**Product: motor block for a corded pool cleaner**

**Who and why**
- Makers and repairers of small tracked pool cleaners need one sealed unit that pumps and drives, sold whole.
- It has one upward pump and two track drives.
- Middle-priced product, 20,000 a year.

**Performance**
- Pump: 0.22 N m at 2,800 rpm, peak 0.4 N m; about 15 m³/h through the cleaner.
- Each drive: 1.2 N m at 110 rpm, both ways, peak 2.4 N m.
- Supply: 29 V DC, 150 W running, two conductors, no data. The block steers itself.
- Runs of up to 2 hours, always under water.

**Environment**
- Chlorinated water to 32 °C, 4 m deep; IP68.

**Fits the cleaner**
- Drive shafts: 8 mm, on one line, tips 296.6 mm apart; ends 6 mm across two flats, 7 mm long, with M3 thread.
- Three 8 mm posts with M4 screws: two in front, 74 mm apart, and one on the centre plane 133 mm behind. The drive line is 91.5 mm behind the front pair and 7 mm above the post tops.
- Water outlet: 80 mm opening, centred 49 mm ahead of the drive line.
- Supply socket: M18 x 1 outside thread, holes for two 2.5 mm pins 5.6 mm apart and for a 2.5 mm peg 4.4 mm off their line. At least 250 mm of free lead.

**Limits**
- 165 mm front to back, 180 mm high, without lead.
- 2.8 kg.

**Service**
- A workshop can replace a drive, the pump motor or the electronics with hand tools.

**Maker**
- Plastics moulder with a small machine shop. No unscrewing moulds; assembly by hand.

## Design

**What four metres of water asks**

Four metres of water press with 1000 × 9.81 × 4 = 39 kPa. On an oval lid of 154 × 129 mm that is about 600 N, and it pushes the lid shut. The harder task is keeping water out where three shafts and a lead leave the housing.

At rated load the pump delivers 0.22 × 293 rad/s = 64 W and each drive 1.2 × 11.5 = 14 W. All the losses must leave through wetted surfaces.

**One dry space or four**

Separate cans for each motor and the electronics would be simple shapes, but each needs its own closure, and wet cables must join them. I use one tub. Its openings are a lid, two end caps, the pump's neck and one lead entry.

The drive shafts share a line, so I lay two 36 mm planetary gearmotors end to end. Parallel motors would each need another gear stage to bring the outputs back into line. Each gearmotor is 89.5 mm long, which leaves 17.6 mm between the cans and 5.6 mm between their terminal tips. A can 7 mm longer would make the terminals collide.

The pump stands upright 49 mm ahead, where the outlet is. Its 57 mm can clears the gearmotors' inner ends by about 4 mm. The board lies beneath. An oval tub wraps this closely, with flats under the two pods that hold the drives.

**The pump's wet end**

A magnetic coupling would avoid rubbing seals, but adds two magnet rings and a second set of bearings in the water. For this price and depth I choose a brushed motor with a direct shaft and two greased lip seals rated for 1 bar.

The motor's front end is a brass nose that passes through the lid. It holds the upper 608 bearing and both seals in one stepped bore, and carries heat into the water. The motor takes 29 × 3.2 = 93 W and loses nearly 30 W of it; a plastic nose would trap much of that. Ordinary brass can lose zinc in chlorinated water, so the nose and its nut are of dezincification-resistant CW602N. A throat 0.27 mm clear of the shaft keeps grit from the lips. The stainless shaft has hard chrome where they run.

The propeller pushes water up, so its thrust goes down into the lower bearing. A wave washer preloads both bearings with 30 N. An M32 nut clamps the nose to the lid, over an O-ring.

The three-bladed propeller is 63.2 mm across. Its blades fall 13.5 mm in 80 degrees, or 61 mm a turn, which gives 2.8 m/s without slip. Through its 2,800 mm² annulus, 15 m³/h needs 1.5 m/s. That leaves room for slip, but flow must be measured.

**Drives that come out with their caps**

Each gearmotor is screwed to a steel plate, and the plate to the end cap from the dry side, so no screw crosses a wet wall. Three keys on the cap take the torque: the 2.7 N m that the current limit allows, at 22.6 mm radius, is 40 N each. The cap's two screws are 70 mm apart and pass 39 N each into the tub.

A separate stainless shaft carries the pinion and runs in the cap's own bearing. Extending the gearbox shaft would force gearbox, seals and bearing into exact line. Instead the shaft has a socket 0.12 mm loose and a 3 mm cross pin. At the current limit the pin sees 2.7 / 0.008 = 340 N in each shear plane, against 6.3 kN for both planes.

Two lip seals sit behind the bearing, so the bearing runs wet. In exchange it stands within about 10 mm of the pinion's middle. It is of hardened 420 stainless, with rubber seals; chlorinated water can pit that steel.

**A lid with four screws**

A flat gasket needs pressure all along a 445 mm rim, and would lift between four screws more than 100 mm apart. A 3.5 mm O-ring squeezed radially needs no screw force. The gap between lid spigot and tub is about 2.7 mm, which squeezes it by 23%.

Seven ribs under the lid's deck carry the water load. Six ribs, 2 × 7 mm, stiffen the 3 mm tub floor and stand clear of the board's bosses.

**Stopping water inside the lead**

A cable gland seals only the jacket; a cut lead could still feed water along its strands. Here an O-ring seals the jacket, and behind it the conductors, bared and tinned over 5 mm, are cast in epoxy in the lid. A crimped ferrule takes the pull. The free lead is about 290 mm long.

The plug has a captive nut that draws it onto the socket. A peg enters before the pins and prevents swapped poles.

**Electronics without a data line**

The 108 × 62 mm board stands 8 mm above the tub floor, clear of small leaks. It carries a controller and an inertial sensor for steering, two reversing bridges and a one-way pump switch. Motor current shows a stall, so there are no encoders. The pump is limited to 5.5 A and each drive to 1.9 A. Supply and pump plugs have different numbers of ways, so they can't be exchanged.

**Making 20,000 a year**

This volume pays for moulds. Tub, lid and shroud are ABS. Two side slides form the tub's walls, pods and brackets, and two more core the pods; hence the drafted flats. End caps and propeller are glass-filled polypropylene, which takes up almost no water. The caps' bearing and seal seats are bored after moulding.

The nose is forged to save brass, annealed to restore its resistance to zinc loss, then turned. Shafts are turned and ground, and motor plates stamped. The plug nut's thread is cut after moulding, since we have no unscrewing moulds.

Gearmotors, the pump motor's magnet can, laminations and commutator, bearings, seals, O-rings, pins and connectors are bought. We wind the pump's rotor on its shaft.

**Order of assembly and service**

The plug is built on the lead, which is then potted in the lid. The pump goes into the lid from below. Board and drives go into the tub, each drive complete with its cap.

Coiled slack in the supply and pump wires lets the lid stand on its front edge while they are plugged in. The coils are tucked in as it closes. Propeller and shroud follow.

For repair the lid comes off first. A drive then unplugs and slides out with its cap. The pump leaves downward once propeller, shroud and nut are off and the cable tie is cut. The board has three screws, and comes out after both drives, which lie over it.

**Check against the brief**

- **Fit:** met. Shaft tips are 296.6 mm apart; the brackets take posts 74 and 133 mm apart, with the drive line 91.5 mm behind the front pair and 7 mm above the post tops. The shroud's 71.8 mm ring stands centred in the 80 mm outlet. The plug has an M18 x 1 nut, 2.5 mm pins 5.6 mm apart and a 2.5 mm peg 4.4 mm off their line.
- **Size:** met, 148 mm front to back and 163.5 mm high.
- **Mass:** met by calculation, about 2.5 kg.
- **Free lead:** met, about 290 mm.
- **Rated torque and speed:** just missed. The motors are rated for exactly these values, and the lip seals take a little of the torque. Before release the seals' drag must be measured and the continuous currents and the drives' 24 V raised to cover it; the pump already has the full 29 V, so it needs a new winding. All three will run warmer.
- **Peak torque:** just missed by the pump, met by calculation for the drives. The pump should make about 0.074 N m/A × 5.5 A = 0.41 N m, less nearly 0.02 for friction, which is just under the 0.4 asked. Before release its limit must rise to cover this and its seals' drag, and to suit the new winding. Each drive's 1.9 A gives 1.2 × 1.9 / 0.85 = 2.68 N m by simple proportion. Twice the rated current would give just the 2.4 asked and nothing for the seals; this leaves them 0.28 N m, or 35 N of rubbing at each of the two lips, far more than lips this small should take.
- **Running power:** to be tested. 29 × 3.2 + 2 × 24 × 0.85 = 134 W. That leaves 16 W for the seals' drag and the extra losses it causes in the motors, which may not be enough. With all motors at their present limits the block asks for 8.6 A, or 251 W, for up to 2 s, and for more once the pump's limit is raised; the supply must carry that or sag, and the buyer has still to say which.
- **Flow and steering:** to be tested.
- **IP68 at 4 m:** to be tested. The floor may rise by an estimated 0.6 mm.
- **Two hours in 32 °C water:** to be tested, with the new winding and the raised currents. At 3.2 A I expect about 130 °C in the pump winding and 73 °C on its can, which is warm beside ABS.
- **Service:** met, though every repair inside opens the lid seal.
- **Cost:** not costed. Parts, moulds and assembly must be priced before release, to show whether a middle price can bear them.

Brushes, seal lips and the wet drive bearings wear, and set the block's life. The pinions' side load isn't known yet and must be checked against those bearings. Before release the nose, its nut and the drive bearings must pass a long soak test in chlorinated water; if the bearings pit, they need a more resistant steel or ceramic. None of the changes due before release is in the model yet: it still has the present pump winding, continuous currents, drive voltage and pump current limit.

design.py (build123d, millimetres) builds the pieces and their assembly, and ends with product, the parts list, where each made piece names the folder of its shop programs. Its other words: bodies: what moves as one, the first standing still; joins: how the copies of a body hold; joints: a tree, each at 0 in the pose drawn; flexible: thin and springy; cables: drawn only; order: each copy with the way it comes from, and how far; show: about six seconds of the product at work; part_of: the larger machine; in_place: wound, tied or threaded where it sits; yearly: how many are made in a year; spec: the ratings, loads, sizes and flows of such a product; drives: what moves each axis. Part 1 of 2:

FILE: design.py
"""Sealed motor block of a corded pool cleaner: one pump and two track drives in an oval tub."""
from functools import cache
from math import cos, degrees, hypot, radians, sin, tan

from build123d import *


DRAFT = 1  # degrees, walls
FINE_DRAFT = 0.6  # degrees, bores and seal lands
WALL = 3
LEAD_IN, LEAD_ANGLE = 2.3, 20  # depth and angle of the mouths that an O-ring enters; seals meet the same angle

# Tub
TUB_A, TUB_B = 73.2, 59.8  # half axes at the foot
TUB_H = 88
FOOT_R = 2.5
FLAT_X, FLAT_LEAN, FLAT_BLEND = 63.8, 2, 14  # flats under the pods, at the pod axis
RIM_A, RIM_B = 77, 64.5
BAND_Z = 75.7  # underside of the rim band, at the pod axis
LEDGE_Z = 79.5  # floor of the lid's gland
EAR_X, EAR_Y, EAR_R = 54, 55, 5.3
EAR_ROOT = (44.5, 47)
EAR_POCKET = [(47.8, 50.4), (57.2, 42.6), (57.2, 52.6), (52.8, 50.8), (50, 54.6)]
EAR_PILOT, EAR_PILOT_DEPTH, EAR_HOLE = 3.1, 9.7, 4.3
FLOOR_RIB_W, FLOOR_RIB_H, FLOOR_RIB_X = 2, 7, range(-35, 36, 14)  # they keep the water's load off the board, and stand clear of its bosses
PRY_W, PRY_H, PRY_IN = 8, 1.5, 1.2  # notches under the front and rear tabs, to lever the lid off

# Mounting brackets
MOUNT_X, MOUNT_Y, MOUNT_Z = 37, -62.5, 43
REAR_MOUNT_Y = 70.5  # screw and driver pass the lid's rear tab
BRACKET_W, BRACKET_NOSE, BRACKET_RUN, GUSSET_T = 19.5, 7.5, 20.5, 2.4
INNER_GUSSET, OUTER_GUSSET = (9, 27), (13, 26)  # heights at nose and root
MOUNT_BOSS_D, MOUNT_BOSS_H, MOUNT_SEAT_D, MOUNT_HOLE = 13, 3, 8.5, 4.5

# Pods
POD_Y, POD_Z = 29, 50
POD_R, POD_ROOT, POD_END = 27.2, 16, 107.7
COLLAR_R, COLLAR_X, COLLAR_RAMP = 29.2, 92, 1.5
POD_BORE_R, GLAND_R, GLAND_DEPTH = 24.2, 26, 7.2
LUG_AT, LUG_R, LUG_ROOT = 35, 4.7, (26, 10.5)
LUG_PILOT, LUG_PILOT_DEPTH, LUG_HOLE = 2.8, 11, 3.8
LUG_POCKET = [(27.6, -7.2), (30.8, -5.4), (30.8, 5.4), (27.6, 7.2), (28.6, 2.5), (28.6, -2.5)]

# Lid, heights from the seam
LID_T, DECK = 7, 4.5
RIM_W, STEP_IN, DECK_IN = 2.5, 6, 9.5  # measured in from the edge
STEP_Z, POCKET_Z = 2.5, -1.5
RIM_RIBS, RIM_RIB_T = 16, 2
TAB_W, TAB_OUT, END_TAB_OUT, TAB_SLOT, TAB_SLOT_IN = 17, 1.6, 1.1, 1.2, 1.9
PILOT_IN, PILOT_Z = 3.35, -3.8
LAND_IN, LAND_Z = 5.7, -8.2
LID_CORD = 3.5  # in a gland of 2.7 x 4.7: squeezed 23%, and 12% with both mouldings 0.3 off
DECK_RIB_ANGLES, DECK_RIB_T, DECK_RIB_Z = (0, 60, 80, 100, 120, 150, 180), 2.2, -5  # under the deck
PUMP_Y = -20
BOSS_R, BOSS_TOP, BOSS_CEILING = 32.5, 28.5, 24
BOSS_BLEND, FOOT_BLEND = 2.5, 1.2  # into the deck: pump boss; posts and cable boss
POST_AT, POST_D, POST_TOP, POST_ANGLE = 40.2, 11.4, 26, 90
POST_PILOT, POST_PILOT_DEPTH, POST_CORE_D, POST_SLOT_W, POST_SLOT_AT = 2.8, 11, 6.5, 5.5, 3.1
CABLE_ANGLE, CABLE_OUT, CABLE_W, CABLE_R, CABLE_TOP = 27, 49, 32, 7, 19.5
CABLE_AT, CABLE_SIDE, SPARE_D, SPARE_DEPTH = 39.3, 5, 8.5, 0.8
CABLE_CEILING, SKIRT_Z, POTTING_Z, JACKET_Z = 15, -13, -12, 2
LEAD_GLAND_D, LEAD_GLAND_DEPTH, LEAD_CORD = 8.3, 2.2, 1.5  # an O-ring seals on the jacket ahead of the resin
FERRULE_AF, FERRULE_L = 9.5, 8  # crimped on the jacket: it takes a pull to the pocket's ceiling and a twist to the resin
LEAD_D, LEAD_MOUTH_R = 6, 1
LEAD_LOOP = [(37, 1, 143), (31, -7, 170), (1, -22, 181), (-37, -51, 167), (-59, -63, 141), (-70, -68, 102), (-65, -73.5, 71)]
WIRE_D, DRIVE_WIRE_D, WIRE_PITCH = 2, 1.5, 2.4
NOSE_GLAND_D, NOSE_GLAND_DEPTH, NOSE_CORD = 38.6, 2, 2.5
KEY_AT, KEY_D, KEY_H = 22, 4, 2.5

# Pump nose and nut, heights from the flange's top
NOSE_THREAD, NOSE_PITCH = 32, 1.5
NECK_H, NOSE_D, NOSE_H = 17, 30, 29
MOTOR_D, CAN_BORE, FLANGE_T, SPIGOT_H = 54, 50, 5, 3
RELIEF_D, BEARING_SHOULDER, SEAL_SHOULDER, THROAT_D = 22.6, 12, 26.5, 8.5  # the narrow throat keeps grit off the seals
TIE_AT, TIE_L = 22, 80
NUT_AF, NUT_T, NUT_ANGLE, NUT_CHAMFER = 47.625, 5.5, 20, 15
NUT_RELIEF_D, NUT_RELIEF = 39.5, 0.4  # the nut bears only outside the gland, over the flange

# Pump motor, heights from the tub's underside
SHAFT_D = 8
PUMP_BEARING = (22, 7, 12.5, 4)  # 608: outside, width, inner ring and ball
PUMP_SEAL = (19, 7)  # outside and width
JOURNAL_D, TRACK_D, CHROME = 8.005, 7.92, 0.02  # k5 under a bearing; the seal track is 7.96 over its hard chrome, and lets the bearing pass
SHAFT_FOOT, LOWER_SHOULDER, SHAFT_COLLAR_D = 25, 32.5, 12.7
CORE_D, CORE_PLAY, KNURL_RISE, KNURL_Z = 11, 0.03, 0.08, (80, 92)  # the stack slides on and is driven over a short knurl up to the collar
HEAD_D, HEAD_FLAT, HEAD_Z, SHAFT_TOP = 6, 5.2, 146, 158.2
CAN_D = 57  # the can's wall carries the magnets' flux, and stands proud of nose and shield
CAN_FOOT, MAGNET_Z, MAGNET_R, MAGNET_ARC = 46, (56, 98), 19.5, 130
CAN_KEY_W, CAN_KEY_PLAY, CAN_LUG_AT, CAN_LUG_ANGLE = 4, 0.15, 24.3, 180  # one lug clocks the can to the nose
CAN_TAB_H, CAN_TAB_ANGLE = 2.2, 135  # one tab clocks the brush shield to the can
STACK_D, STACK_Z, STACK_SLOTS, SLOT_R, SLOT_W, SLOT_MOUTH = 38, (59, 95), 12, (10.5, 17), (2.8, 5.8), 2
WINDING_D, WINDING_BORE, WINDING_Z = 35, 14, (50, 102)
COMMUTATOR_D, COMMUTATOR_Z, COMMUTATOR_BORE, COMMUTATOR_FIT = 18, 34.5, 10, 0.03
SHIELD_FOOT, SHIELD_Z, SHIELD_WALL, SHIELD_HUB_D, SHIELD_SPIGOT_D, SHIELD_SPIGOT_H = 22, 32.5, 2.4, 27.5, 49.92, 2.5
TIE_SEAT_Z, TIE_BOSS_D = 30, 6.8
TUNNEL_IN, TUNNEL_W, TUNNEL_FIT = 17, 13, 0.09  # the brush holders' seats
BRUSH_Z, BRUSH_OUT, BRUSH_BOX, TAG_AT, TAG_L = 40, 33, 9, 30.5, 5
WAVE_OD, WAVE_ID, WAVE_T, WAVE_H, WAVE_PRESS = 21.6, 17.8, 0.3, 1.2, 0.2  # fitted height, and how far it is drawn into its seat

# Propeller, heights from the hub's foot
PROP_Z, PROP_R, BLADES, BLADE_ANGLE = 143.5, 31.6, 3, 90
HUB_R, HUB_H, HUB_CROWN = 10, 20, 2.5
BLADE_TOP, BLADE_DROP, BLADE_SPAN = 17, 13.5, 80
BLADE_ROOT_T, BLADE_TIP_T, BLADE_FLARE, BLADE_BLEND = 3, 1.8, 1.1, 12
HUB_WALL, HUB_BOSS_D, HUB_WEB, HUB_RECESS_D = 2, 11, 2.5, 7

# Shroud, heights from the feet
RING_FOOT, RING_STEP, RING_TOP = 30, 41.5, 47
RING_R, RING_BORE_R, LIP_R = 35.9, 33.2, 34.9
LEG_TOP_W, LEG_FOOT_W, LEG_BLEND = 18, 11.5, 3
SHOE_R, SHOE_T, SHOE_HOLE = 5.3, 3.5, 3.8
LEG_RIB_AT, LEG_RIB_D, LEG_RIB_TOP = 35, 3.3, 45.5

# End cap, heights from the pod's end
CAP_T, CAP_RIM, CAP_FLOOR, CAP_FLOOR_T = 7.5, 2.8, 4, 2.5
CAP_NOSE_R, CAP_NOSE_H = 10, 29.5
CAP_RIBS, CAP_RIB_T, RIB_ROOT_R, RIB_KNEE, RIB_END = 6, 1.8, 23, (14.5, 15.5), 24
DOME_AT, DOME_D, DOME_TOP = 14, 8.4, 7.3
CAP_PILOT_H, CAP_LAND_R, CAP_SPIGOT_H, CAP_RING_BORE, CAP_CORD = 3.7, 24, 7.5, 47.5, 2.5
CAP_ROOM_D, CAP_WEB, CAP_THROAT_D, DOME_CORE_D = 15.5, (12, 14.2), 9.5, 4.4
PLATE_KEY_W, PLATE_KEY_H, PLATE_KEY_TIP = 6.05, 9.5, 2.5  # three keys hold the motor plate, and centre the cap in the pod before its O-ring arrives
DRIVE_BEARING = (16, 5, 10.6, 2.2)  # 688
DRIVE_SEAL, SEAL_LEAD_IN, CAP_SEAT_D = (14, 4), 0.9, 15.93  # the seals stand in a bore of 14 H8

# Drive unit
PLATE_D, PLATE_T, PLATE_SCREW_AT, PLATE_NOTCH, PLATE_HOLE, KEY_NOTCH = 47.4, 1.9, 21, 3.2, 3.4, 6.2
SMALL_PILOT, SMALL_BOSS_D, SMALL_PILOT_DEPTH = 2.3, 6.4, 8.4  # for 2.9 screws
GEAR_D, GEAR_L, GEAR_BOSS_D, GEAR_BOSS_H, GEAR_PCD, GEAR_TAP = 36, 39.5, 22, 2.5, 28, 7
GEAR_SHAFT_L, GEAR_SHAFT_HOLE = 16, 3.2
DRIVE_CAN_D, DRIVE_CAN_L, DRIVE_TAG_AT = 35.8, 50, 11.8  # two 57 mm cans would meet in the middle
# The socket is loose on the gearbox's shaft, and the cross pin loose in it: the drive shaft pivots there by 0.6 degrees, which is 0.3 at the cap's bearing
SOCKET_D, SOCKET_L, SOCKET_BORE, SOCKET_GRIP = 14, 15, 8.1, 11
SOCKET_DEPTH, SOCKET_DRILL, SOCKET_DRILL_DEPTH, SOCKET_MOUTH_D = 11.5, 7.8, 12.5, 8.9
CROSS_PIN_D, CROSS_PIN_WALL, CROSS_PIN_Z = 3, 0.6, 5.5  # ISO 8752
DRIVE_JOURNAL_D = 7.97  # slides through seals and bearing
TIP_X, TIP_AF, TIP_L, TIP_ANGLE = 148.3, 6, 7, 55
TIP_END_D, TIP_RAMP = 6.5, 30  # lead-ins for the seals' lips, on the end and behind the flats
END_TAP, END_DRILL, CENTRE_D = 9, 11.5, 3.3  # M3 in the shaft ends, and the centre hole in the pump shaft's foot

# Board
BOARD_L, BOARD_W, BOARD_T, BOARD_R, BOARD_Z = 108, 62, 1.6, 8, 11
BOARD_HOLES, BOARD_HOLE_D = [(47, -24), (-47, -24), (0, 27)], 3.2  # a driver passes the gearmotors
BOARD_RESTS, BOARD_REST_D = [(47, 24), (-47, 24)], 3.5
POWER_HEADER, PUMP_HEADER, DRIVE_HEADER = (3.96, 2, 1.7, 9), (3.96, 3, 1.7, 9), (2.5, 2, 1.0, 7)  # pitch, ways, hole, height; no plug fits another kind
HEADER_X, POWER_HEADER_Y, DRIVE_HEADER_Y = 46, -12, 2
STRAP_Z, STRAP_W, STRAP_T, STRAP_HEAD, STRAP_HEAD_ANGLE, WIRES_ANGLE = 53, 3.6, 1.2, (4.6, 6.4, 6.2), 50, 20  # a cable tie holds both power pairs to the pump's can
COIL_AT, COIL_R, COIL_Z, COIL_STEP, COIL_STEPS = (46, -25), 10, (43, 37), 60, 11  # their coiled slack lets the lid be held on its front edge while they are plugged in
POUCH, POUCH_AT = (8, 16, 24), (0, 45)  # stands between two floor ribs

# Plug, lengths from the boot's end
BOOT_D, BOOT_L, PLUG_D, PLUG_AF = 11, 17, 16, 14
GROOVES, GROOVE_W, GROOVE_DEPTH = (23, 27.5, 32), 1, 0.6
PLUG_FLAT_Z, PLUG_COLLAR_Z, PLUG_COLLAR_T, PLUG_CAP_D = 34, 50, 2, 24.5
PLUG_CAP_GAP, PLUG_L, PLUG_BRIM_D, PLUG_BRIM_T = 0.6, 67, 27, 2
CAP_SEAM_W, CAP_SEAM_H, CAP_SEAM_ANGLE = 0.4, 0.12, 30
# Under the cap a captive nut turns on the insert: the plug goes straight onto the cleaner's socket, and the nut draws it against the socket's O-ring
PLUG_THREAD, PLUG_PITCH, PLUG_THREAD_L = 18, 1, 6.5  # M18 x 1
PLUG_NUT_D, PLUG_END, PLUG_NUT_PLAY, PLUG_NUT_FLUTES = 22, 63.5, 0.2, 16
CATCH_Z, CAP_BEAD, CAP_ROOM_Z = 54.8, 0.15, 65.5  # the cap snaps behind the nut's grip, and pulls off with about 35 N
GRIP_L, JACKET_END, CHAMBER_D = 13, 27, 10.5
INSERT_D, INSERT_Z, INSERT_T, INSERT_NECK_D = 16.4, 54.6, 3, 14
INSERT_TAIL_D, INSERT_TAIL_Z, INSERT_BORE = 11.6, 48.5, 9.4
PEG_D, PEG_AT, PEG_OUT = 2.5, 4.4, 7.6  # enters ahead of pins and thread, and keeps the poles from being swapped
PIN_D, PIN_AT, PIN_OUT, PIN_SHANK_D, PIN_HOLE, PIN_COLLAR_D = 2.5, 2.8, 6, 2.64, 2.55, 3.3
PIN_TAIL, PIN_BARREL_D, PIN_BARREL_BORE = 7, 2.7, 1.5  # for a conductor of 1 mm2
PLUG_AT, PLUG_HEADING, PLUG_DIP, PLUG_ROLL = (-53.8, -81.6), -30, 31.5, 50

# Blank labels: width, height, x, z, turn
LABEL_T = 0.15
TYPE_LABEL, BATCH_LABEL, TEST_LABEL = (55, 24, 0, 17.5, 0), (10, 8.5, -4.8, 60, 47), (10.5, 8, -35.7, 12, 12)

# Sizes that follow from those above
PUMP_AXIS = (0, PUMP_Y)
NOSE_Z = TUB_H + BOSS_CEILING
SHROUD_Z = TUB_H + POST_TOP
UPPER_SHOULDER = NOSE_Z + BEARING_SHOULDER - WAVE_H - PUMP_BEARING[1]
TRACK_Z = NOSE_Z + BEARING_SHOULDER
HUB_MOUTH, HUB_BORE_TOP = HEAD_Z + 0.5 - PROP_Z, SHAFT_TOP - PROP_Z  # the hub's web is clamped on the shaft's end
CAP_SHOULDER = CAP_NOSE_H - DRIVE_BEARING[1] - 0.2
GEAR_FACE = -CAP_SPIGOT_H - PLATE_T
SOCKET_Z = GEAR_FACE + GEAR_SHAFT_L - SOCKET_GRIP
GEAR_HOLES = [polar(GEAR_PCD / 2, 45 + 90 * k) for k in range(4)]
DRIVE_SHAFT_L = TIP_X - POD_END - SOCKET_Z
BOARD_TOP = BOARD_Z + BOARD_T
PLUG_FACE = PLUG_COLLAR_Z + PLUG_COLLAR_T
PLUG_MOUTH = PLUG_FACE + PLUG_CAP_GAP
PLUG_NUT_Z, PLUG_NUT_LEDGE = PLUG_FACE + PLUG_NUT_PLAY, INSERT_Z - PLUG_NUT_PLAY
EARS = [(sx * EAR_X, sy * EAR_Y) for sx in (1, -1) for sy in (1, -1)]
BASE = (Align.CENTER, Align.CENTER, Align.MIN)
UP, DOWN = (0, 0, 1), (0, 0, -1)


def rise(run, angle=DRAFT):
    return run * tan(radians(angle))


def polar(r, angle):
    return r * cos(radians(angle)), r * sin(radians(angle))


def pin(d, z0, z1, draft=FINE_DRAFT, mode=Mode.ADD):
    """A boss or cored hole of diameter d at z0 that narrows toward z1, at each current location."""
    ends = [d / 2, d / 2 - rise(abs(z1 - z0), draft)][:: 1 if z1 > z0 else -1]
    with Locations((0, 0, min(z0, z1))):
        if draft:
            Cone(*ends, abs(z1 - z0), align=BASE, mode=mode)
        else:
            Cylinder(d / 2, abs(z1 - z0), align=BASE, mode=mode)


def rod(d, z0, z1, mode=Mode.ADD):
    pin(d, z0, z1, 0, mode)


def outline(points, plane=Plane.XZ, rounds=None):
    """A polygon on a plane; rounds gives the radius at the corners with those numbers."""
    anticlockwise = sum(a[0] * b[1] - a[1] * b[0] for a, b in zip(points, [*points[1:], points[0]])) > 0
    with BuildSketch(plane) as sketch:
        with BuildLine():
            Polyline(*(points if anticlockwise else points[::-1]), close=True)
        make_face()
        for corner, radius in (rounds or {}).items():
            fillet(sketch.vertices().sort_by_distance((*points[corner], 0))[0], radius)
    return sketch.sketch


def oval(inset, z):
    with BuildSketch(Plane.XY.offset(z)) as sketch:
        Ellipse(RIM_A - inset, RIM_B - inset)
    return sketch.sketch


def oval_slab(inset, z0, z1, draft=DRAFT, mode=Mode.ADD):
    """The rim's oval, set in by inset at z0 and narrowing toward z1."""
    loft([oval(inset, z0), oval(inset + rise(abs(z1 - z0), draft), z1)], ruled=True, mode=mode)


def tub_outline(z, inset=0):
    grow = rise(z) - inset
    front, back = (FLAT_X + grow + rise(y - POD_Y, FLAT_LEAN) for y in (-RIM_A, RIM_A))
    with BuildSketch(Plane.XY.offset(z)) as sketch:
        Ellipse(TUB_A + grow, TUB_B + grow)
        Polygon((front, -RIM_A), (back, RIM_A), (-back, RIM_A), (-front, -RIM_A), align=None, mode=Mode.INTERSECT)
        fillet([v for v in sketch.vertices() if v.Y < 0], FLAT_BLEND + grow)
    return sketch.sketch


def lobe(centre, r, first, last, plane):
    """A round ear with straight flanks that run to two points inside its parent."""
    def touch(point, side):
        way = Vector(*point) - Vector(*centre)
        along, across = way.normalized() * (r * r / way.length), way.normalized().cross(Vector(0, 0, side)) * r * (1 - (r / way.length) ** 2) ** 0.5
        return Vector(*centre) + along + across

    middle = (Vector(*first) + Vector(*last)) / 2
    if (Vector(*first) - Vector(*centre)).cross(Vector(*last) - Vector(*centre)).Z > 0:
        first, last = last, first
    start, end = touch(first, -1), touch(last, 1)
    with BuildSketch(plane) as sketch:
        with BuildLine():
            ThreePointArc(start, Vector(*centre) + (Vector(*centre) - middle).normalized() * r, end)
            Polyline(end, last, first, start)
        make_face()
    return sketch.sketch


def rim_ears(z0, z1, grow):
    """The four screw ears, grown by so much at z0 and narrowing toward z1."""
    for x, y in EARS:
        sx, sy = x / EAR_X, y / EAR_Y
        loft([lobe((x, y), EAR_R + g, (sx * (EAR_X + EAR_R + g), sy * 33), (sx * (EAR_ROOT[0] - g), sy * EAR_ROOT[1]), Plane.XY.offset(z))
              for z, g in ((z0, grow), (z1, grow - rise(z1 - z0)))], ruled=True)


def ear_pockets(z, depth):
    for x, y in EARS:
        pocket = outline([(u * x / EAR_X, v * y / EAR_Y) for u, v in EAR_POCKET], Plane.XY.offset(z), dict.fromkeys(range(len(EAR_POCKET)), 0.7))
        extrude(pocket, amount=depth, dir=(0, 0, -1), taper=FINE_DRAFT, mode=Mode.SUBTRACT)


def lugs(z0, z1, grow):
    """The two screw lugs of pod and cap."""
    for s in (1, -1):
        loft([lobe((s * LUG_AT, 0), LUG_R + g, (s * LUG_ROOT[0], -LUG_ROOT[1] - g), (s * LUG_ROOT[0], LUG_ROOT[1] + g), Plane.XY.offset(z))
              for z, g in ((z0, grow), (z1, grow - rise(z1 - z0)))], ruled=True)


def pod_plane(side):
    """On the pod's end face, z outward and y up."""
    return Plane((side * POD_END, POD_Y, POD_Z), x_dir=(0, side, 0), z_dir=(side, 0, 0))


def under_band():
    """All that lies under the rim band, whose underside rises both ways from the pod axis."""
    far = 2 * RIM_A
    top = BAND_Z + rise(far, FINE_DRAFT)
    with BuildPart() as room:
        extrude(outline([(POD_Y - far, -far), (POD_Y + far, -far), (POD_Y + far, top), (POD_Y, BAND_Z), (POD_Y - far, top)], Plane.YZ), amount=far, both=True)
    return room.part


def bracket(left, right):
    """A channel along y with a sloping gusset at each side; the origin is under its screw hole."""
    sections = []
    for k, y in enumerate((-BRACKET_NOSE, BRACKET_RUN)):
        g = rise(y + BRACKET_NOSE)
        out, inner = BRACKET_W / 2 + g, BRACKET_W / 2 - GUSSET_T - g
        sections.append(outline([(-out, -g), (out, -g), (out, right[k]), (inner, right[k]), (inner, WALL + g), (-inner, WALL + g), (-inner, left[k]), (-out, left[k])], Plane.XZ.offset(-y)))
    with BuildPart() as part:
        loft(sections, ruled=True)
        pin(MOUNT_BOSS_D, 0.5, -MOUNT_BOSS_H, DRAFT)
        pin(MOUNT_SEAT_D, -MOUNT_BOSS_H, 0, DRAFT, Mode.SUBTRACT)
        rod(MOUNT_HOLE, 0, 2 * WALL, Mode.SUBTRACT)
    return part.part


MOUNTS = [Pos(MOUNT_X, MOUNT_Y, MOUNT_Z), Pos(-MOUNT_X, MOUNT_Y, MOUNT_Z), Pos(0, REAR_MOUNT_Y, MOUNT_Z) * Rot(0, 0, 180)]


def pod():
    root, back = POD_ROOT - POD_END, COLLAR_X - POD_END
    tip = LUG_AT + LUG_R + 1
    with BuildPart() as lug:
        lugs(back, 0, rise(-back))
        lean = rise(tip - COLLAR_R, 2)
        extrude(outline([(-tip, 0), (-tip, back + 0.3 + lean), (-COLLAR_R, back + 0.3), (COLLAR_R, back + 0.3), (tip, back + 0.3 + lean), (tip, 0)]), amount=tip, both=True, mode=Mode.INTERSECT)
    with BuildPart() as part:
        revolve(outline([(0, root), (POD_R, root), (POD_R, back - COLLAR_RAMP), (COLLAR_R, back), (COLLAR_R, 0), (0, 0)]), Axis.Z)
        add(lug.part)
    return part.part


def pod_room():
    """Bore, O-ring gland, screw holes and pockets of a pod."""
    root = POD_ROOT - POD_END
    with BuildPart() as room:
        revolve(outline([(0, root), (POD_BORE_R - rise(-root - GLAND_DEPTH, FINE_DRAFT), root), (POD_BORE_R, -GLAND_DEPTH - 0.3), (POD_BORE_R + 0.3, -GLAND_DEPTH),
                         (GLAND_R - rise(GLAND_DEPTH - LEAD_IN, FINE_DRAFT), -GLAND_DEPTH), (GLAND_R, -LEAD_IN), (GLAND_R + rise(LEAD_IN, LEAD_ANGLE), 0), (0, 0)]), Axis.Z)
        with Locations((LUG_AT, 0), (-LUG_AT, 0)):
            pin(LUG_PILOT + 0.1, 0, -LUG_PILOT_DEPTH)
        for s in (1, -1):
            extrude(outline([(s * u, v) for u, v in LUG_POCKET], Plane.XY), amount=LUG_PILOT_DEPTH + 2, dir=(0, 0, -1), taper=FINE_DRAFT)
    return room.part


def tub_room():
    """The inside of the tub, with the lid's seat."""
    with BuildPart() as room:
        loft([tub_outline(WALL, WALL), tub_outline(LEDGE_Z, WALL)], ruled=True)
        fillet(room.edges().group_by(Axis.Z)[0], WALL / 3)
        oval_slab(WALL, TUB_H, LEDGE_Z, FINE_DRAFT)
        oval_slab(WALL - rise(LEAD_IN, LEAD_ANGLE), TUB_H, TUB_H - 2 * LEAD_IN, LEAD_ANGLE)
    return room.part


@cache
def make_tub():
    with BuildPart() as band:
        oval_slab(-rise(TUB_H - BAND_Z), BAND_Z, TUB_H)
        rim_ears(BAND_Z, TUB_H, rise(TUB_H - BAND_Z))
        add(under_band(), mode=Mode.SUBTRACT)
    with BuildPart() as ribs:
        with Locations(*[(x, 0, WALL) for x in FLOOR_RIB_X]):
            Wedge(FLOOR_RIB_W, FLOOR_RIB_H, 2 * RIM_B, 0.1, 0, FLOOR_RIB_W - 0.1, 2 * RIM_B, rotation=(90, 0, 0), align=(Align.CENTER, Align.MIN, Align.CENTER))
        loft([tub_outline(0, WALL / 2), tub_outline(BOARD_Z, WALL / 2)], ruled=True, mode=Mode.INTERSECT)
    with BuildPart() as tub:
        loft([tub_outline(0), tub_outline(LEDGE_Z - 1)], ruled=True)
        fillet(tub.edges().group_by(Axis.Z)[0], FOOT_R)
        add(band.part)
        add([pod_plane(side) * pod() for side in (1, -1)])
        add([place * bracket(*gussets) for place, gussets in zip(MOUNTS, ((INNER_GUSSET, OUTER_GUSSET), (OUTER_GUSSET, INNER_GUSSET), (INNER_GUSSET, INNER_GUSSET)))])
        add(tub_room(), mode=Mode.SUBTRACT)
        add([pod_plane(side) * pod_room() for side in (1, -1)], mode=Mode.SUBTRACT)
        add(ribs.part)
        with Locations(*BOARD_RESTS):
            pin(BOARD_REST_D, WALL, BOARD_Z, DRAFT)
        with Locations(*BOARD_HOLES):
            pin(SMALL_BOSS_D, WALL, BOARD_Z, DRAFT)
            pin(SMALL_PILOT + 0.1, BOARD_Z, BOARD_Z - SMALL_PILOT_DEPTH, mode=Mode.SUBTRACT)
        with Locations(*EARS):
            pin(EAR_PILOT + 0.1, TUB_H, TUB_H - EAR_PILOT_DEPTH, mode=Mode.SUBTRACT)
        ear_pockets(TUB_H, EAR_PILOT_DEPTH - 1)
        with BuildSketch(Plane.XY.offset(TUB_H)):
            with Locations((0, RIM_B), (0, -RIM_B)):
                Rectangle(PRY_W, 2 * PRY_IN)
        extrude(amount=-PRY_H, taper=DRAFT, mode=Mode.SUBTRACT)
    return tub.part


def cable_plane(z):
    """About the pump axis, x toward the cable boss."""
    return Plane((*PUMP_AXIS, z), x_dir=(*polar(1, CABLE_ANGLE), 0), z_dir=(0, 0, 1))


def cable_outline(inset, z, clear_of=0):
    """The cable boss set in by inset; clear_of keeps it outside that radius about the pump."""
    with BuildSketch(cable_plane(z)) as sketch:
        with Locations((CABLE_OUT - 2, 0)):
            Rectangle(CABLE_OUT, CABLE_W - 2 * inset)
        Circle(CABLE_OUT - inset, mode=Mode.INTERSECT)
        fillet(sketch.vertices().group_by(Axis.X)[-1], CABLE_R - inset)
        if clear_of:
            Circle(clear_of, mode=Mode.SUBTRACT)
    return sketch.sketch


def potting_room(z):
    """The epoxy pocket under the cable boss, from z up to its ceiling."""
    top = CABLE_CEILING
    with BuildPart() as room:
        loft([cable_outline(WALL - rise(top - h), h, BOSS_R - rise(top - h)) for h in (z, top)], ruled=True)
    return room.part


def rim_pockets():
    """Sixteen stepped pockets that core out the lid's spigot."""
    with BuildPart() as pockets:
        oval_slab(RIM_W, LID_T, STEP_Z)
        oval_slab(STEP_IN, STEP_Z, POCKET_Z)
        oval_slab(DECK_IN - rise(LID_T - POCKET_Z), POCKET_Z, LID_T, mode=Mode.SUBTRACT)
        half, lean = RIM_RIB_T / 2, rise(LID_T - POCKET_Z)
        for k in range(RIM_RIBS):
            c, s = polar(1, 360 * k / RIM_RIBS)
            across = Plane(((RIM_A - STEP_IN) * c, (RIM_B - STEP_IN) * s, 0), x_dir=(-RIM_A * s, RIM_B * c, 0), z_dir=(RIM_B * c, RIM_A * s, 0))
            extrude(outline([(-half - lean, POCKET_Z), (half + lean, POCKET_Z), (half, LID_T), (-half, LID_T)], across), amount=STEP_IN, both=True, mode=Mode.SUBTRACT)
    return pockets.part


TABS = [Rot(0, 0, 90 * k) * Pos(out, 0) for k, out in enumerate(2 * [RIM_A + END_TAB_OUT, RIM_B + TAB_OUT])]
POSTS = [Pos(*PUMP_AXIS) * Rot(0, 0, POST_ANGLE + 120 * k) * Pos(POST_AT, 0) for k in range(3)]


def deck_ribs():
    """A half skirt behind the pump boss, and ribs from it to the spigot."""
    under, root = DECK - WALL, DECK_RIB_T / 2
    tip = root - rise(under - DECK_RIB_Z)
    with BuildPart() as ribs:
        skirt = [(0, DECK_RIB_Z), (BOSS_R - rise(under - DECK_RIB_Z), DECK_RIB_Z), (BOSS_R, under), (0, under)]
        revolve(outline(skirt, Plane.XZ.offset(-PUMP_Y)), Axis((*PUMP_AXIS, 0), (0, 0, 1)), 180)
        for angle in DECK_RIB_ANGLES:
            way = (*polar(1, angle), 0)
            across = Plane((*PUMP_AXIS, 0), x_dir=(*polar(1, angle + 90), 0), z_dir=way)
            extrude(outline([(-tip, DECK_RIB_Z), (tip, DECK_RIB_Z), (root, under), (-root, under)], across), amount=2 * RIM_A, dir=way)
        oval_slab(DECK_IN + 1, DECK_RIB_Z, DECK, mode=Mode.INTERSECT)
    return ribs.part


def round_foot(r, blend):
    """The blend of a round boss into the deck."""
    with BuildPart() as foot:
        revolve(outline([(0, DECK - 1), (r + blend + 0.2, DECK - 1), (r + blend + 0.2, DECK), (r, DECK), (r - 0.3, DECK + 2 * blend), (0, DECK + 2 * blend)], rounds={3: blend}), Axis.Z)
    return foot.part


def deck_blends():
    with BuildPart() as blends:
        with Locations(PUMP_AXIS):
            add(round_foot(BOSS_R + rise(BOSS_TOP - DECK), BOSS_BLEND))
        with Locations(*POSTS):
            add(round_foot(POST_D / 2 + rise(POST_TOP - DECK), FOOT_BLEND))
        oval_slab(DECK_IN + 0.2, 0, BOSS_TOP, mode=Mode.INTERSECT)
    return blends.part


def post_slot():
    """Cores out the neck between a post and the pump boss, from inside."""
    inner, half = BOSS_R - WALL - POST_AT - 1, POST_SLOT_W / 2
    with BuildPart() as slot:
        section = outline([(inner, -half), (-POST_SLOT_AT, -half), (-POST_SLOT_AT, half), (inner, half)], Plane.XY.offset(SKIRT_Z))
        extrude(section, amount=POST_TOP - WALL - SKIRT_Z, dir=(0, 0, 1), taper=FINE_DRAFT)
    return slot.part


def gland(d, depth, hole, ceiling, top, mouth):
    """An O-ring's recess in the lid's ceiling, and the hole that runs on from it to a rounded mouth."""
    r, bore, roof = d / 2, hole / 2, ceiling + depth
    with BuildPart() as room:
        revolve(outline([(0, ceiling), (r + 0.15, ceiling), (r, ceiling + 0.4), (r, roof), (bore, roof), (bore, top), (bore + mouth + 0.1, top), (bore + mouth + 0.1, top + 1), (0, top + 1)],
                        rounds={3: 0.4, 5: mouth}), Axis.Z)
    return room.part


LEAD_ENTRY = Location(cable_plane(0)) * Pos(CABLE_AT, CABLE_SIDE)


@cache
def make_lid():
    under = DECK - WALL
    with BuildPart() as cable_boss:
        loft([cable_outline(-rise(CABLE_TOP - z), z) for z in (under, CABLE_TOP)], ruled=True)
        fillet(cable_boss.edges().group_by(Axis.Z)[-1], 1)
        extrude(oval(DECK_IN + 1, under), amount=WALL)
        fillet(cable_boss.faces().filter_by(Plane.XY).sort_by(Axis.Z)[1].inner_wires()[0].edges(), FOOT_BLEND)
        loft([cable_outline(0.5 + rise(under - z), z) for z in (under, SKIRT_Z)], ruled=True)
    with BuildPart() as lid:
        oval_slab(0, 0, LID_T)
        rim_ears(0, LID_T, 0)
        with BuildSketch():
            with Locations(*TABS):
                Rectangle(WALL, TAB_W, align=(Align.MAX, Align.CENTER))
        extrude(amount=LID_T, taper=DRAFT)
        oval_slab(PILOT_IN, 0, PILOT_Z, FINE_DRAFT)
        oval_slab(LAND_IN, PILOT_Z, LAND_Z, FINE_DRAFT)
        oval_slab(LAND_IN + WALL, LAND_Z, DECK_RIB_Z, mode=Mode.SUBTRACT)
        oval_slab(DECK_IN + RIM_W, DECK_RIB_Z, under, mode=Mode.SUBTRACT)
        add(deck_ribs())
        add(rim_pockets(), mode=Mode.SUBTRACT)
        loft([oval(RIM_W - 0.3, LID_T), oval(DECK_IN + 0.5, DECK)], ruled=True, mode=Mode.SUBTRACT)  # the deck lies below the rim
        with Locations(*[tab * Pos(-TAB_SLOT_IN, 0, LID_T) for tab in TABS]):
            Box(TAB_SLOT, TAB_W - 3, 4, mode=Mode.SUBTRACT)
        boss = outline([(0, under), (BOSS_R + rise(BOSS_TOP - under), under), (BOSS_R, BOSS_TOP), (0, BOSS_TOP)], Plane.XZ.offset(-PUMP_Y), {2: 1.2})
        revolve(boss, Axis((*PUMP_AXIS, 0), (0, 0, 1)))
        add(cable_boss.part)
        for post in POSTS:
            stem = lobe((0, 0), POST_D / 2 + rise(POST_TOP - under), (-9.5, -4.6), (-9.5, 4.6), Plane(post * Pos(0, 0, under)))
            extrude(stem, amount=POST_TOP - under, dir=(0, 0, 1), taper=DRAFT)
        add(deck_blends())
        with Locations(*POSTS):
            pin(POST_PILOT + 0.1, POST_TOP, POST_TOP - POST_PILOT_DEPTH, mode=Mode.SUBTRACT)
            with Locations((-0.5, 0)):
                pin(POST_CORE_D, under, POST_TOP - POST_PILOT_DEPTH - 2.5, mode=Mode.SUBTRACT)
        add([post * post_slot() for post in POSTS], mode=Mode.SUBTRACT)
        with Locations(PUMP_AXIS):
            pin(2 * (BOSS_R - WALL + rise(BOSS_CEILING - SKIRT_Z)), SKIRT_Z, BOSS_CEILING, DRAFT, Mode.SUBTRACT)
            add(gland(NOSE_GLAND_D, NOSE_GLAND_DEPTH, NOSE_THREAD + 0.4, BOSS_CEILING, BOSS_TOP, 0.3), mode=Mode.SUBTRACT)
            with Locations((KEY_AT, 0)):
                pin(KEY_D - 0.2, BOSS_CEILING, BOSS_CEILING - KEY_H, 3)
        add(potting_room(SKIRT_Z), mode=Mode.SUBTRACT)
        with Locations(LEAD_ENTRY):
            add(gland(LEAD_GLAND_D, LEAD_GLAND_DEPTH, LEAD_D + 0.2, CABLE_CEILING, CABLE_TOP, LEAD_MOUTH_R), mode=Mode.SUBTRACT)
        with Locations(Location(cable_plane(CABLE_TOP)) * Pos(CABLE_AT, -CABLE_SIDE)):
            pin(SPARE_D, 0, -SPARE_DEPTH, 30, Mode.SUBTRACT)
        with Locations(*EARS):
            pin(EAR_HOLE + 0.15, LID_T, 0, mode=Mode.SUBTRACT)
        ear_pockets(LID_T, LID_T - STEP_Z)
    return lid.part


def wire_bend(shift):
    """Where a conductor enters, crosses and leaves the potting."""
    return [cable_plane(0).from_local_coords(p) for p in ((CABLE_AT + shift, CABLE_SIDE, JACKET_Z), (CABLE_AT + shift, 0, (JACKET_Z + POTTING_Z) / 2), (CABLE_AT + shift, -CABLE_SIDE, POTTING_Z))]


def wire_channel(start, end, way):
    """Takes out the double bend that a conductor makes in the resin."""
    with BuildLine(mode=Mode.PRIVATE) as path:
        first = TangentArc(start, (start + end) / 2, tangent=way)
        TangentArc(first @ 1, end, tangent=first % 1)
    with BuildSketch(Plane(start), mode=Mode.PRIVATE) as section:
        Circle(WIRE_D / 2 + 0.1)
    sweep(section.sketch, path.wire(), mode=Mode.SUBTRACT)


def make_potting():
    with BuildPart() as potting:
        add(potting_room(POTTING_Z))
        with Locations(LEAD_ENTRY):
            rod(LEAD_D, JACKET_Z, CABLE_TOP, Mode.SUBTRACT)
            with Locations((0, 0, CABLE_CEILING)):
                add(make_lead_ferrule(), mode=Mode.SUBTRACT)
        for shift in (-WIRE_PITCH / 2, WIRE_PITCH / 2):
            wire_channel(*wire_bend(shift)[::2], DOWN)
    return potting.part


def nose_profile():
    """Radius and height of the nose's outside, from its throat round to its spigot."""
    foot, r = -FLANGE_T - SPIGOT_H, NOSE_THREAD / 2
    return [(NOSE_D / 2 - 1, NOSE_H), (NOSE_D / 2, NOSE_H - 1), (NOSE_D / 2, NECK_H), (r, NECK_H - 1), (r, 0), (MOTOR_D / 2 - 0.5, 0), (MOTOR_D / 2, -0.5),
            (MOTOR_D / 2, -FLANGE_T), (CAN_BORE / 2 - 0.02, -FLANGE_T), (CAN_BORE / 2 - 0.02, foot + 0.5), (CAN_BORE / 2 - 0.52, foot)]


def nose_bore():
    foot, seat, seal = -FLANGE_T - SPIGOT_H, PUMP_BEARING[0] / 2 + 0.01, PUMP_SEAL[0] / 2  # the bearing slides under its wave washer
    mouth = UPPER_SHOULDER - NOSE_Z
    return [(RELIEF_D / 2 + 0.5, foot), (RELIEF_D / 2, foot + 0.5), (RELIEF_D / 2, mouth - 1.5), (seat, mouth - 0.5), (seat, BEARING_SHOULDER), (seal + 0.2, BEARING_SHOULDER),
            (seal, BEARING_SHOULDER + 0.5), (seal, SEAL_SHOULDER), (THROAT_D / 2, SEAL_SHOULDER), (THROAT_D / 2, NOSE_H)]


def make_pump_nose():
    with BuildPart() as nose:
        revolve(outline(nose_profile() + nose_bore()), Axis.Z)
        with Locations((0, TIE_AT), (0, -TIE_AT)):
            rod(3, -FLANGE_T - SPIGOT_H, 0, Mode.SUBTRACT)  # M3
        with Locations((KEY_AT, 0)):
            rod(KEY_D, -FLANGE_T - SPIGOT_H, 0, Mode.SUBTRACT)
        with BuildSketch(Plane.XY.offset(-FLANGE_T)):
            with PolarLocations(CAN_LUG_AT + CAN_KEY_W / 2, 1, CAN_LUG_ANGLE):
                SlotCenterToCenter(CAN_KEY_W, CAN_KEY_W)
        extrude(amount=-SPIGOT_H, mode=Mode.SUBTRACT)
    return nose.part


def make_nose_nut():
    corner, land, r = NUT_AF / 2 / cos(radians(30)) + 0.5, NUT_AF / 2 - 0.3, NOSE_THREAD / 2
    drop = rise(corner - land, NUT_CHAMFER)
    with BuildPart() as nut:
        with BuildSketch():
            RegularPolygon(NUT_AF / 2, 6, major_radius=False)
        extrude(amount=NUT_T)
        revolve(outline([(NUT_RELIEF_D / 2, 0), (land, 0), (corner, drop), (corner, NUT_T - drop), (land, NUT_T), (r + 0.3, NUT_T), (r, NUT_T - 0.3),
                         (r, NUT_RELIEF + 0.3), (r + 0.3, NUT_RELIEF), (NUT_RELIEF_D / 2 - NUT_RELIEF, NUT_RELIEF)]), Axis.Z, mode=Mode.INTERSECT)
    return nut.part


def end_thread(top):
    """The blind M3 hole in a shaft's end."""
    revolve(outline([(0, top), (1.7, top), (1.5, top - 0.35), (1.5, top - END_TAP), (1.25, top - END_TAP), (1.25, top - END_DRILL), (0, top - END_DRILL - 0.75)]), Axis.Z, mode=Mode.SUBTRACT)


def pump_shaft_profile():
    """From the foot: journal, commutator seat, stack seat, collar, journal, seal track, lead-in for the lips, head."""
    r, seat, core, collar = JOURNAL_D / 2, (COMMUTATOR_BORE + COMMUTATOR_FIT) / 2, (CORE_D - CORE_PLAY) / 2, SHAFT_COLLAR_D / 2
    track, head = TRACK_D / 2, HEAD_D / 2 - 0.05
    return [(u, z - SHAFT_FOOT) for u, z in [
        (r - 0.5, SHAFT_FOOT), (r, SHAFT_FOOT + 0.5), (r, LOWER_SHOULDER), (seat - 0.15, LOWER_SHOULDER), (seat, LOWER_SHOULDER + 0.6), (seat, WINDING_Z[0]),
        (core - 0.15, WINDING_Z[0]), (core, WINDING_Z[0] + 0.6), (core, STACK_Z[1]), (collar, STACK_Z[1]), (collar, UPPER_SHOULDER - 0.5), (collar - 0.5, UPPER_SHOULDER), (r, UPPER_SHOULDER),
        (r, TRACK_Z - 0.5), (track, TRACK_Z), (track, HEAD_Z - (track - head) / rise(1, LEAD_ANGLE)), (head, HEAD_Z), (head, SHAFT_TOP - 0.3), (head - 0.3, SHAFT_TOP)]]


def make_pump_shaft():
    top = SHAFT_TOP - SHAFT_FOOT
    with BuildPart() as shaft:
        revolve(outline([(0, 0), *pump_shaft_profile(), (0, top)]), Axis.Z)
        rod(CORE_D + KNURL_RISE, *(z - SHAFT_FOOT for z in KNURL_Z))  # straight knurl
        pin(CENTRE_D, 0, CENTRE_D / 2 / rise(1, 30) - 0.01, 30, Mode.SUBTRACT)
        with Locations((HEAD_FLAT - HEAD_D / 2, 0, HEAD_Z - SHAFT_FOOT + 0.5)):
            Box(HEAD_D, 2 * HEAD_D, top, align=(Align.MIN, Align.CENTER, Align.MIN), mode=Mode.SUBTRACT)
        end_thread(top)
    return shaft.part


def brush_tunnel(side):
    """The square seat of a brush holder, run on out of the shield."""
    size = BRUSH_BOX - TUNNEL_FIT
    with BuildPart() as tunnel:
        with Locations((side * (TUNNEL_IN - 0.5 + MOTOR_D / 2), 0, BRUSH_Z)):
            Box(MOTOR_D, size, size)
    return tunnel.part


def shield_seat():
    """Lead-in, seat and ledge for the lower bearing; the thrust rests on its outer ring alone."""
    seat, floor, pocket = PUMP_BEARING[0] / 2 + 0.01, SHIELD_Z + SHIELD_WALL, LOWER_SHOULDER - PUMP_BEARING[1]
    return [(seat + 0.5, floor), (seat, floor - 1.5), (seat, pocket), (seat - 1.5, pocket)]


@cache
def make_brush_shield():
    r, floor, flange, top = SHIELD_SPIGOT_D / 2, SHIELD_Z + SHIELD_WALL, CAN_FOOT - SHIELD_WALL, CAN_FOOT + SHIELD_SPIGOT_H
    rim, hub, (ledge, pocket) = MOTOR_D / 2, SHIELD_HUB_D / 2, shield_seat()[-1]
    ties = [(0, TIE_AT), (0, -TIE_AT)]
    with BuildPart() as inner_bosses:
        with Locations(*ties):
            pin(TIE_BOSS_D - 0.3, floor, CAN_FOOT)
        with BuildSketch(Plane.XY.offset(floor)):
            with PolarLocations(TUNNEL_IN, 2):
                Rectangle(rim - TUNNEL_IN, TUNNEL_W, align=(Align.MIN, Align.CENTER))
        extrude(amount=CAN_FOOT - floor, taper=DRAFT)
        rod(2 * r - SHIELD_WALL, floor, CAN_FOOT, Mode.INTERSECT)
    with BuildPart() as shield:
        revolve(outline([(0, SHIELD_FOOT), (hub - rise(SHIELD_Z - SHIELD_FOOT), SHIELD_FOOT), (hub, SHIELD_Z), (r - rise(flange - SHIELD_Z), SHIELD_Z), (r, flange), (rim - 0.05, flange), (rim, CAN_FOOT),
                         (r, CAN_FOOT), (r, top - 0.5), (r - 0.4, top), (0, top)], rounds={1: 1.5, 2: 1, 3: 1.5}), Axis.Z)
        with Locations(*ties):
            pin(TIE_BOSS_D, flange, TIE_SEAT_Z)
        half, lean = TUNNEL_W / 2, rise(CAN_FOOT - SHIELD_Z)
        extrude(outline([(-half, CAN_FOOT), (half, CAN_FOOT), (half - lean, SHIELD_Z), (lean - half, SHIELD_Z)], Plane.YZ), amount=rim, both=True)
        revolve(outline([(0, top), (r - SHIELD_WALL, top), (r - SHIELD_WALL - rise(top - floor), floor), *shield_seat(),
                         (ledge - 0.1, SHIELD_FOOT + SHIELD_WALL), (0, SHIELD_FOOT + SHIELD_WALL)], rounds={2: 0.8}), Axis.Z, mode=Mode.SUBTRACT)
        add(inner_bosses.part)
        with BuildSketch(Plane.XY.offset(flange)):  # the notch for the can's tab
            with PolarLocations(CAN_BORE / 2, 1, CAN_TAB_ANGLE):
                Rectangle(MOTOR_D - CAN_BORE, CAN_KEY_W + 0.1, align=(Align.MIN, Align.CENTER))
        extrude(amount=SHIELD_WALL, taper=DRAFT, mode=Mode.SUBTRACT)
        add([brush_tunnel(side) for side in (1, -1)], mode=Mode.SUBTRACT)
        with Locations(*ties):
            pin(PLATE_HOLE + 0.3, top, TIE_SEAT_Z, mode=Mode.SUBTRACT)
    return shield.part


def blade_loft(section, rounds=None):
    """A solid through copies of a radial section that fall away along the blade's helix."""
    steps = 8
    with BuildPart() as part:
        loft([outline(section(BLADE_TOP - BLADE_DROP * k / steps), Plane.XZ.rotated((0, 0, BLADE_SPAN * k / steps)), rounds) for k in range(steps + 1)])
    return part.part


def under_blade(inner, outer):
    """The room between a blade's middle surface and a level below the hub."""
    return blade_loft(lambda z: [(inner, -1), (outer, -1), (outer, z), (inner, z)])

@cache
def make_propeller():
    root, knee, tip = HUB_R - 1.5, HUB_R + 2.5, PROP_R + 1
    skin = [(root, BLADE_ROOT_T / 2 + BLADE_FLARE), (knee, BLADE_ROOT_T / 2), (tip, BLADE_TIP_T / 2)]
    with BuildPart() as blade:
        add(under_blade(root + 0.3, HUB_R + 1))
        pin(2 * (HUB_R + 0.15 + rise(HUB_H)), HUB_H, 0, DRAFT, Mode.INTERSECT)  # under a blade the hub's draft runs the other way
        add(blade_loft(lambda z: [(r, z - t) for r, t in skin] + [(r, z + t) for r, t in skin[::-1]], dict.fromkeys((1, 4), BLADE_BLEND)))
        rod(2 * PROP_R, -1, HUB_H + 1, Mode.INTERSECT)
    with BuildPart() as propeller:
        revolve(outline([(0, 0), (HUB_R, 0), (HUB_R - rise(HUB_H), HUB_H), (0, HUB_H)], rounds={2: HUB_CROWN}), Axis.Z)
        with PolarLocations(0, BLADES):
            add(blade.part)
        inner, boss, ceiling = HUB_R - HUB_WALL, HUB_BOSS_D / 2, HUB_H - WALL
        revolve(outline([(0, 0), (inner, 0), (inner - rise(ceiling), ceiling), (boss + rise(ceiling), ceiling), (boss, HUB_MOUTH), (0, HUB_MOUTH)]), Axis.Z, mode=Mode.SUBTRACT)
        grow = rise(HUB_BORE_TOP - HUB_MOUTH - 0.6, FINE_DRAFT)
        with BuildSketch(Plane.XY.offset(HUB_MOUTH + 0.6)):
            Circle(HEAD_D / 2 + grow)
            with Locations((HEAD_FLAT - HEAD_D / 2 + grow + 0.08, 0)):
                Rectangle(HEAD_D, 2 * HEAD_D, align=(Align.MIN, Align.CENTER), mode=Mode.SUBTRACT)
        extrude(amount=HUB_BORE_TOP - HUB_MOUTH - 0.6, taper=FINE_DRAFT, mode=Mode.SUBTRACT)
        pin(HEAD_D + 0.6, HUB_MOUTH, HUB_MOUTH + 0.6, 10, Mode.SUBTRACT)
        rod(PLATE_HOLE, HUB_BORE_TOP, HUB_H, Mode.SUBTRACT)
        pin(HUB_RECESS_D, HUB_H, HUB_BORE_TOP + HUB_WEB, 3, Mode.SUBTRACT)
    return propeller.part


@cache
def make_shroud():
    lean = lambda r, z: (r - rise(z, FINE_DRAFT), z)
    with BuildPart() as keep:
        rod(4 * RING_R, RING_FOOT, RING_TOP)
        top, foot = LEG_TOP_W / 2, LEG_FOOT_W / 2
        wide = top + LEG_BLEND + 0.5
        for k in range(3):
            leg = [(-foot, 0), (foot, 0), (top, RING_FOOT), (wide, RING_FOOT), (wide, RING_STEP), (-wide, RING_STEP), (-wide, RING_FOOT), (-top, RING_FOOT)]
            extrude(outline(leg, Plane.YZ.rotated((0, 0, 120 * k)), {2: LEG_BLEND, 7: LEG_BLEND}), amount=POST_AT, dir=(*polar(1, 120 * k), 0))
    with BuildPart() as shroud:
        revolve(outline([(RING_BORE_R, 0), (RING_R, 0), lean(RING_R, RING_STEP), (LIP_R + 0.1, RING_STEP + 0.5), (LIP_R, RING_TOP), (LIP_R - 1.2, RING_TOP), lean(RING_BORE_R, RING_TOP - 2.5)]), Axis.Z)
        add(keep.part, mode=Mode.INTERSECT)
        for k in range(3):
            shoe = lobe((POST_AT, 0), SHOE_R, (RING_R - 1.2, -SHOE_R), (RING_R - 1.2, SHOE_R), Plane.XY.rotated((0, 0, 120 * k)))
            extrude(shoe, amount=SHOE_T, dir=(0, 0, 1), taper=DRAFT)
        with PolarLocations(LEG_RIB_AT, 3):
            pin(LEG_RIB_D, SHOE_T, LEG_RIB_TOP - 1)
            pin(LEG_RIB_D - 2 * rise(LEG_RIB_TOP - 1 - SHOE_T, FINE_DRAFT), LEG_RIB_TOP - 1, LEG_RIB_TOP, 40)
        with PolarLocations(POST_AT, 3):
            pin(SHOE_HOLE + 0.1, SHOE_T, 0, mode=Mode.SUBTRACT)
    return shroud.part


def cap_bore():
    """Bearing seat and seal bore from the nose's end inward, each behind a lead-in."""
    seat, seal = CAP_SEAT_D / 2, DRIVE_SEAL[0] / 2
    return [(seat + 0.3, CAP_NOSE_H), (seat, CAP_NOSE_H - 0.3), (seat, CAP_SHOULDER), (seal + rise(SEAL_LEAD_IN, LEAD_ANGLE), CAP_SHOULDER), (seal, CAP_SHOULDER - SEAL_LEAD_IN), (seal, CAP_WEB[1])]


def plate_key():
    """Runs on from the cap's spigot along -z, and ends in a ramp."""
    foot, inner, outer = -CAP_SPIGOT_H, CAP_LAND_R - CAP_FLOOR_T + 0.05, CAP_LAND_R - 0.04
    tip, half, lean = foot - PLATE_KEY_H, PLATE_KEY_W / 2, rise(PLATE_KEY_H, FINE_DRAFT)
    with BuildPart() as key:
        revolve(outline([(inner, foot + 1), (outer, foot + 1), (outer - lean, tip + PLATE_KEY_TIP), (inner + 1.3, tip), (inner + 2 * lean, tip)]), Axis.Z)
        extrude(outline([(-half, foot + 1), (half, foot + 1), (half - lean, tip), (lean - half, tip)], Plane.YZ), amount=COLLAR_R, dir=(1, 0, 0), mode=Mode.INTERSECT)
    return key.part


@cache
def make_end_cap():
    under, foot, rim = CAP_FLOOR - CAP_FLOOR_T, -CAP_SPIGOT_H, COLLAR_R - CAP_RIM
    pilot, inside = GLAND_R - 0.15, CAP_LAND_R - CAP_FLOOR_T
    with BuildPart() as rib:
        extrude(outline([(CAP_NOSE_R - 1, CAP_FLOOR), (rim + 1, CAP_FLOOR), (rim + 1, CAP_T - 0.4), (RIB_ROOT_R, CAP_T - 0.4), RIB_KNEE, (RIB_KNEE[0] - 0.15, RIB_END), (CAP_NOSE_R - 1, RIB_END)]), amount=CAP_RIB_T, both=True)
        root, tip = CAP_RIB_T / 2 + 0.1, CAP_RIB_T / 2 + 0.1 - rise(RIB_END - CAP_FLOOR, FINE_DRAFT)
        extrude(outline([(-root, CAP_FLOOR), (root, CAP_FLOOR), (tip, RIB_END), (-tip, RIB_END)], Plane.YZ), amount=COLLAR_R, both=True, mode=Mode.INTERSECT)
    with BuildPart() as cap:
        revolve(outline([(0, under), (inside - 0.15, under), (inside, foot), (CAP_LAND_R - 0.4, foot), (CAP_LAND_R - 0.03, foot + 0.4), (CAP_LAND_R + 0.02, -CAP_PILOT_H), (pilot, -CAP_PILOT_H), (pilot, 0),
                         (COLLAR_R, 0), (COLLAR_R - rise(CAP_T), CAP_T), (0, CAP_T)]), Axis.Z)
        lugs(0, CAP_T, 0)
        pin(2 * rim, CAP_T, CAP_FLOOR, 2, Mode.SUBTRACT)
        revolve(outline([(0, CAP_FLOOR), (CAP_NOSE_R + rise(CAP_NOSE_H - CAP_FLOOR), CAP_FLOOR), (CAP_NOSE_R, CAP_NOSE_H), (0, CAP_NOSE_H)], rounds={2: 0.6}), Axis.Z)
        with PolarLocations(0, CAP_RIBS, 30):
            add(rib.part)
        with BuildPart(mode=Mode.PRIVATE) as dome:
            pin(DOME_D, CAP_FLOOR, DOME_TOP, 3)
            fillet(dome.edges().group_by(Axis.Z)[-1], 1)
        with PolarLocations(DOME_AT, CAP_RIBS):
            add(dome.part)
            pin(DOME_CORE_D, under, DOME_TOP - CAP_FLOOR_T, 3, Mode.SUBTRACT)
        with PolarLocations(PLATE_SCREW_AT, 3, 30):
            pin(SMALL_BOSS_D - 0.6, under, foot)
            pin(SMALL_PILOT + 0.1, foot, foot + SMALL_PILOT_DEPTH - 0.2, mode=Mode.SUBTRACT)
        with PolarLocations(0, 3, 90):
            add(plate_key())
        room, throat = CAP_ROOM_D / 2, CAP_THROAT_D / 2
        revolve(outline([(0, under), (room + 0.6, under), (room + rise(CAP_WEB[0] - under), under + 0.4), (room, CAP_WEB[0]), (throat, CAP_WEB[0]), (throat, CAP_WEB[1]),
                         *cap_bore()[::-1], (0, CAP_NOSE_H)]), Axis.Z, mode=Mode.SUBTRACT)
        with Locations((LUG_AT, 0), (-LUG_AT, 0)):
            pin(LUG_HOLE + 0.15, CAP_T, 0, mode=Mode.SUBTRACT)
        for s in (1, -1):
            extrude(outline([(s * u, v) for u, v in LUG_POCKET], Plane.XY.offset(CAP_T)), amount=CAP_T - CAP_FLOOR_T, dir=(0, 0, -1), taper=DRAFT, mode=Mode.SUBTRACT)
    return cap.part


def make_motor_plate():
    with BuildPart() as plate:
        with BuildSketch():
            Circle(PLATE_D / 2)
            Circle(GEAR_BOSS_D / 2 + 0.05, mode=Mode.SUBTRACT)
            with PolarLocations(GEAR_PCD / 2 - 2, 4, 45):
                SlotCenterToCenter(4, PLATE_HOLE, mode=Mode.SUBTRACT)
            for width, angle in ((PLATE_NOTCH, 30), (KEY_NOTCH, 90)):
                with PolarLocations(PLATE_SCREW_AT + 2, 3, angle):
                    SlotCenterToCenter(4, width, mode=Mode.SUBTRACT)
        extrude(amount=PLATE_T)
    return plate.part


def drive_shaft_profile():
    r, socket, end = DRIVE_JOURNAL_D / 2, SOCKET_D / 2, TIP_END_D / 2
    return [(socket - 0.4, 0), (socket, 0.4), (socket, SOCKET_L - 0.5), (socket - 0.5, SOCKET_L), (r, SOCKET_L), (r, DRIVE_SHAFT_L - (r - end) / rise(1, LEAD_ANGLE)), (end, DRIVE_SHAFT_L)]


def make_drive_shaft():
    bore, drill, mouth, flat, root = SOCKET_BORE / 2, SOCKET_DRILL / 2, SOCKET_MOUTH_D / 2, TIP_AF / 2, DRIVE_SHAFT_L - TIP_L
    socket = [(0, SOCKET_DRILL_DEPTH + rise(drill, 20)), (drill, SOCKET_DRILL_DEPTH), (drill, SOCKET_DEPTH), (bore, SOCKET_DEPTH), (bore, mouth - bore), (mouth, 0)]
    with BuildPart() as shaft:
        revolve(outline([*socket, *drive_shaft_profile(), (0, DRIVE_SHAFT_L)]), Axis.Z)
        for s in (1, -1):
            cut = [(s * flat, DRIVE_SHAFT_L), (s * flat, root), (s * bore, root - (bore - flat) / rise(1, TIP_RAMP)), (s * bore, DRIVE_SHAFT_L)]
            extrude(outline(cut), amount=bore, both=True, mode=Mode.SUBTRACT)
        with Locations(Plane((0, 0, CROSS_PIN_Z), z_dir=(1, 0, 0))):
            rod(CROSS_PIN_D, -SOCKET_D, SOCKET_D, Mode.SUBTRACT)
        end_thread(DRIVE_SHAFT_L)
    return shaft.part


HEADERS = {"supply": (HEADER_X, POWER_HEADER_Y, POWER_HEADER), "pump": (-HEADER_X, POWER_HEADER_Y, PUMP_HEADER),
           "right": (HEADER_X, DRIVE_HEADER_Y, DRIVE_HEADER), "left": (-HEADER_X, DRIVE_HEADER_Y, DRIVE_HEADER)}


def pole_at(pitch, ways):
    """A socket's two pins stand in its outer ways."""
    return pitch * (ways - 1) / 2


def make_control_board():
    with BuildPart() as board:
        with BuildSketch():
            RectangleRounded(BOARD_L, BOARD_W, BOARD_R)
            with Locations(*BOARD_HOLES):
                Circle(BOARD_HOLE_D / 2, mode=Mode.SUBTRACT)
            for x, y, (pitch, ways, hole, _) in HEADERS.values():
                with Locations(*[(x + s * pole_at(pitch, ways), y) for s in (1, -1)]):
                    Circle(hole / 2, mode=Mode.SUBTRACT)
        extrude(amount=BOARD_T)
    return board.part


def plug_room():
    """Cable bore, potting chamber and the insert's seat."""
    with BuildPart() as room:
        pin(LEAD_D + 0.2, GRIP_L, 0)
        pin(CHAMBER_D, INSERT_TAIL_Z, GRIP_L)
        pin(INSERT_TAIL_D + 0.1, PLUG_FACE, INSERT_TAIL_Z)
    return room.part
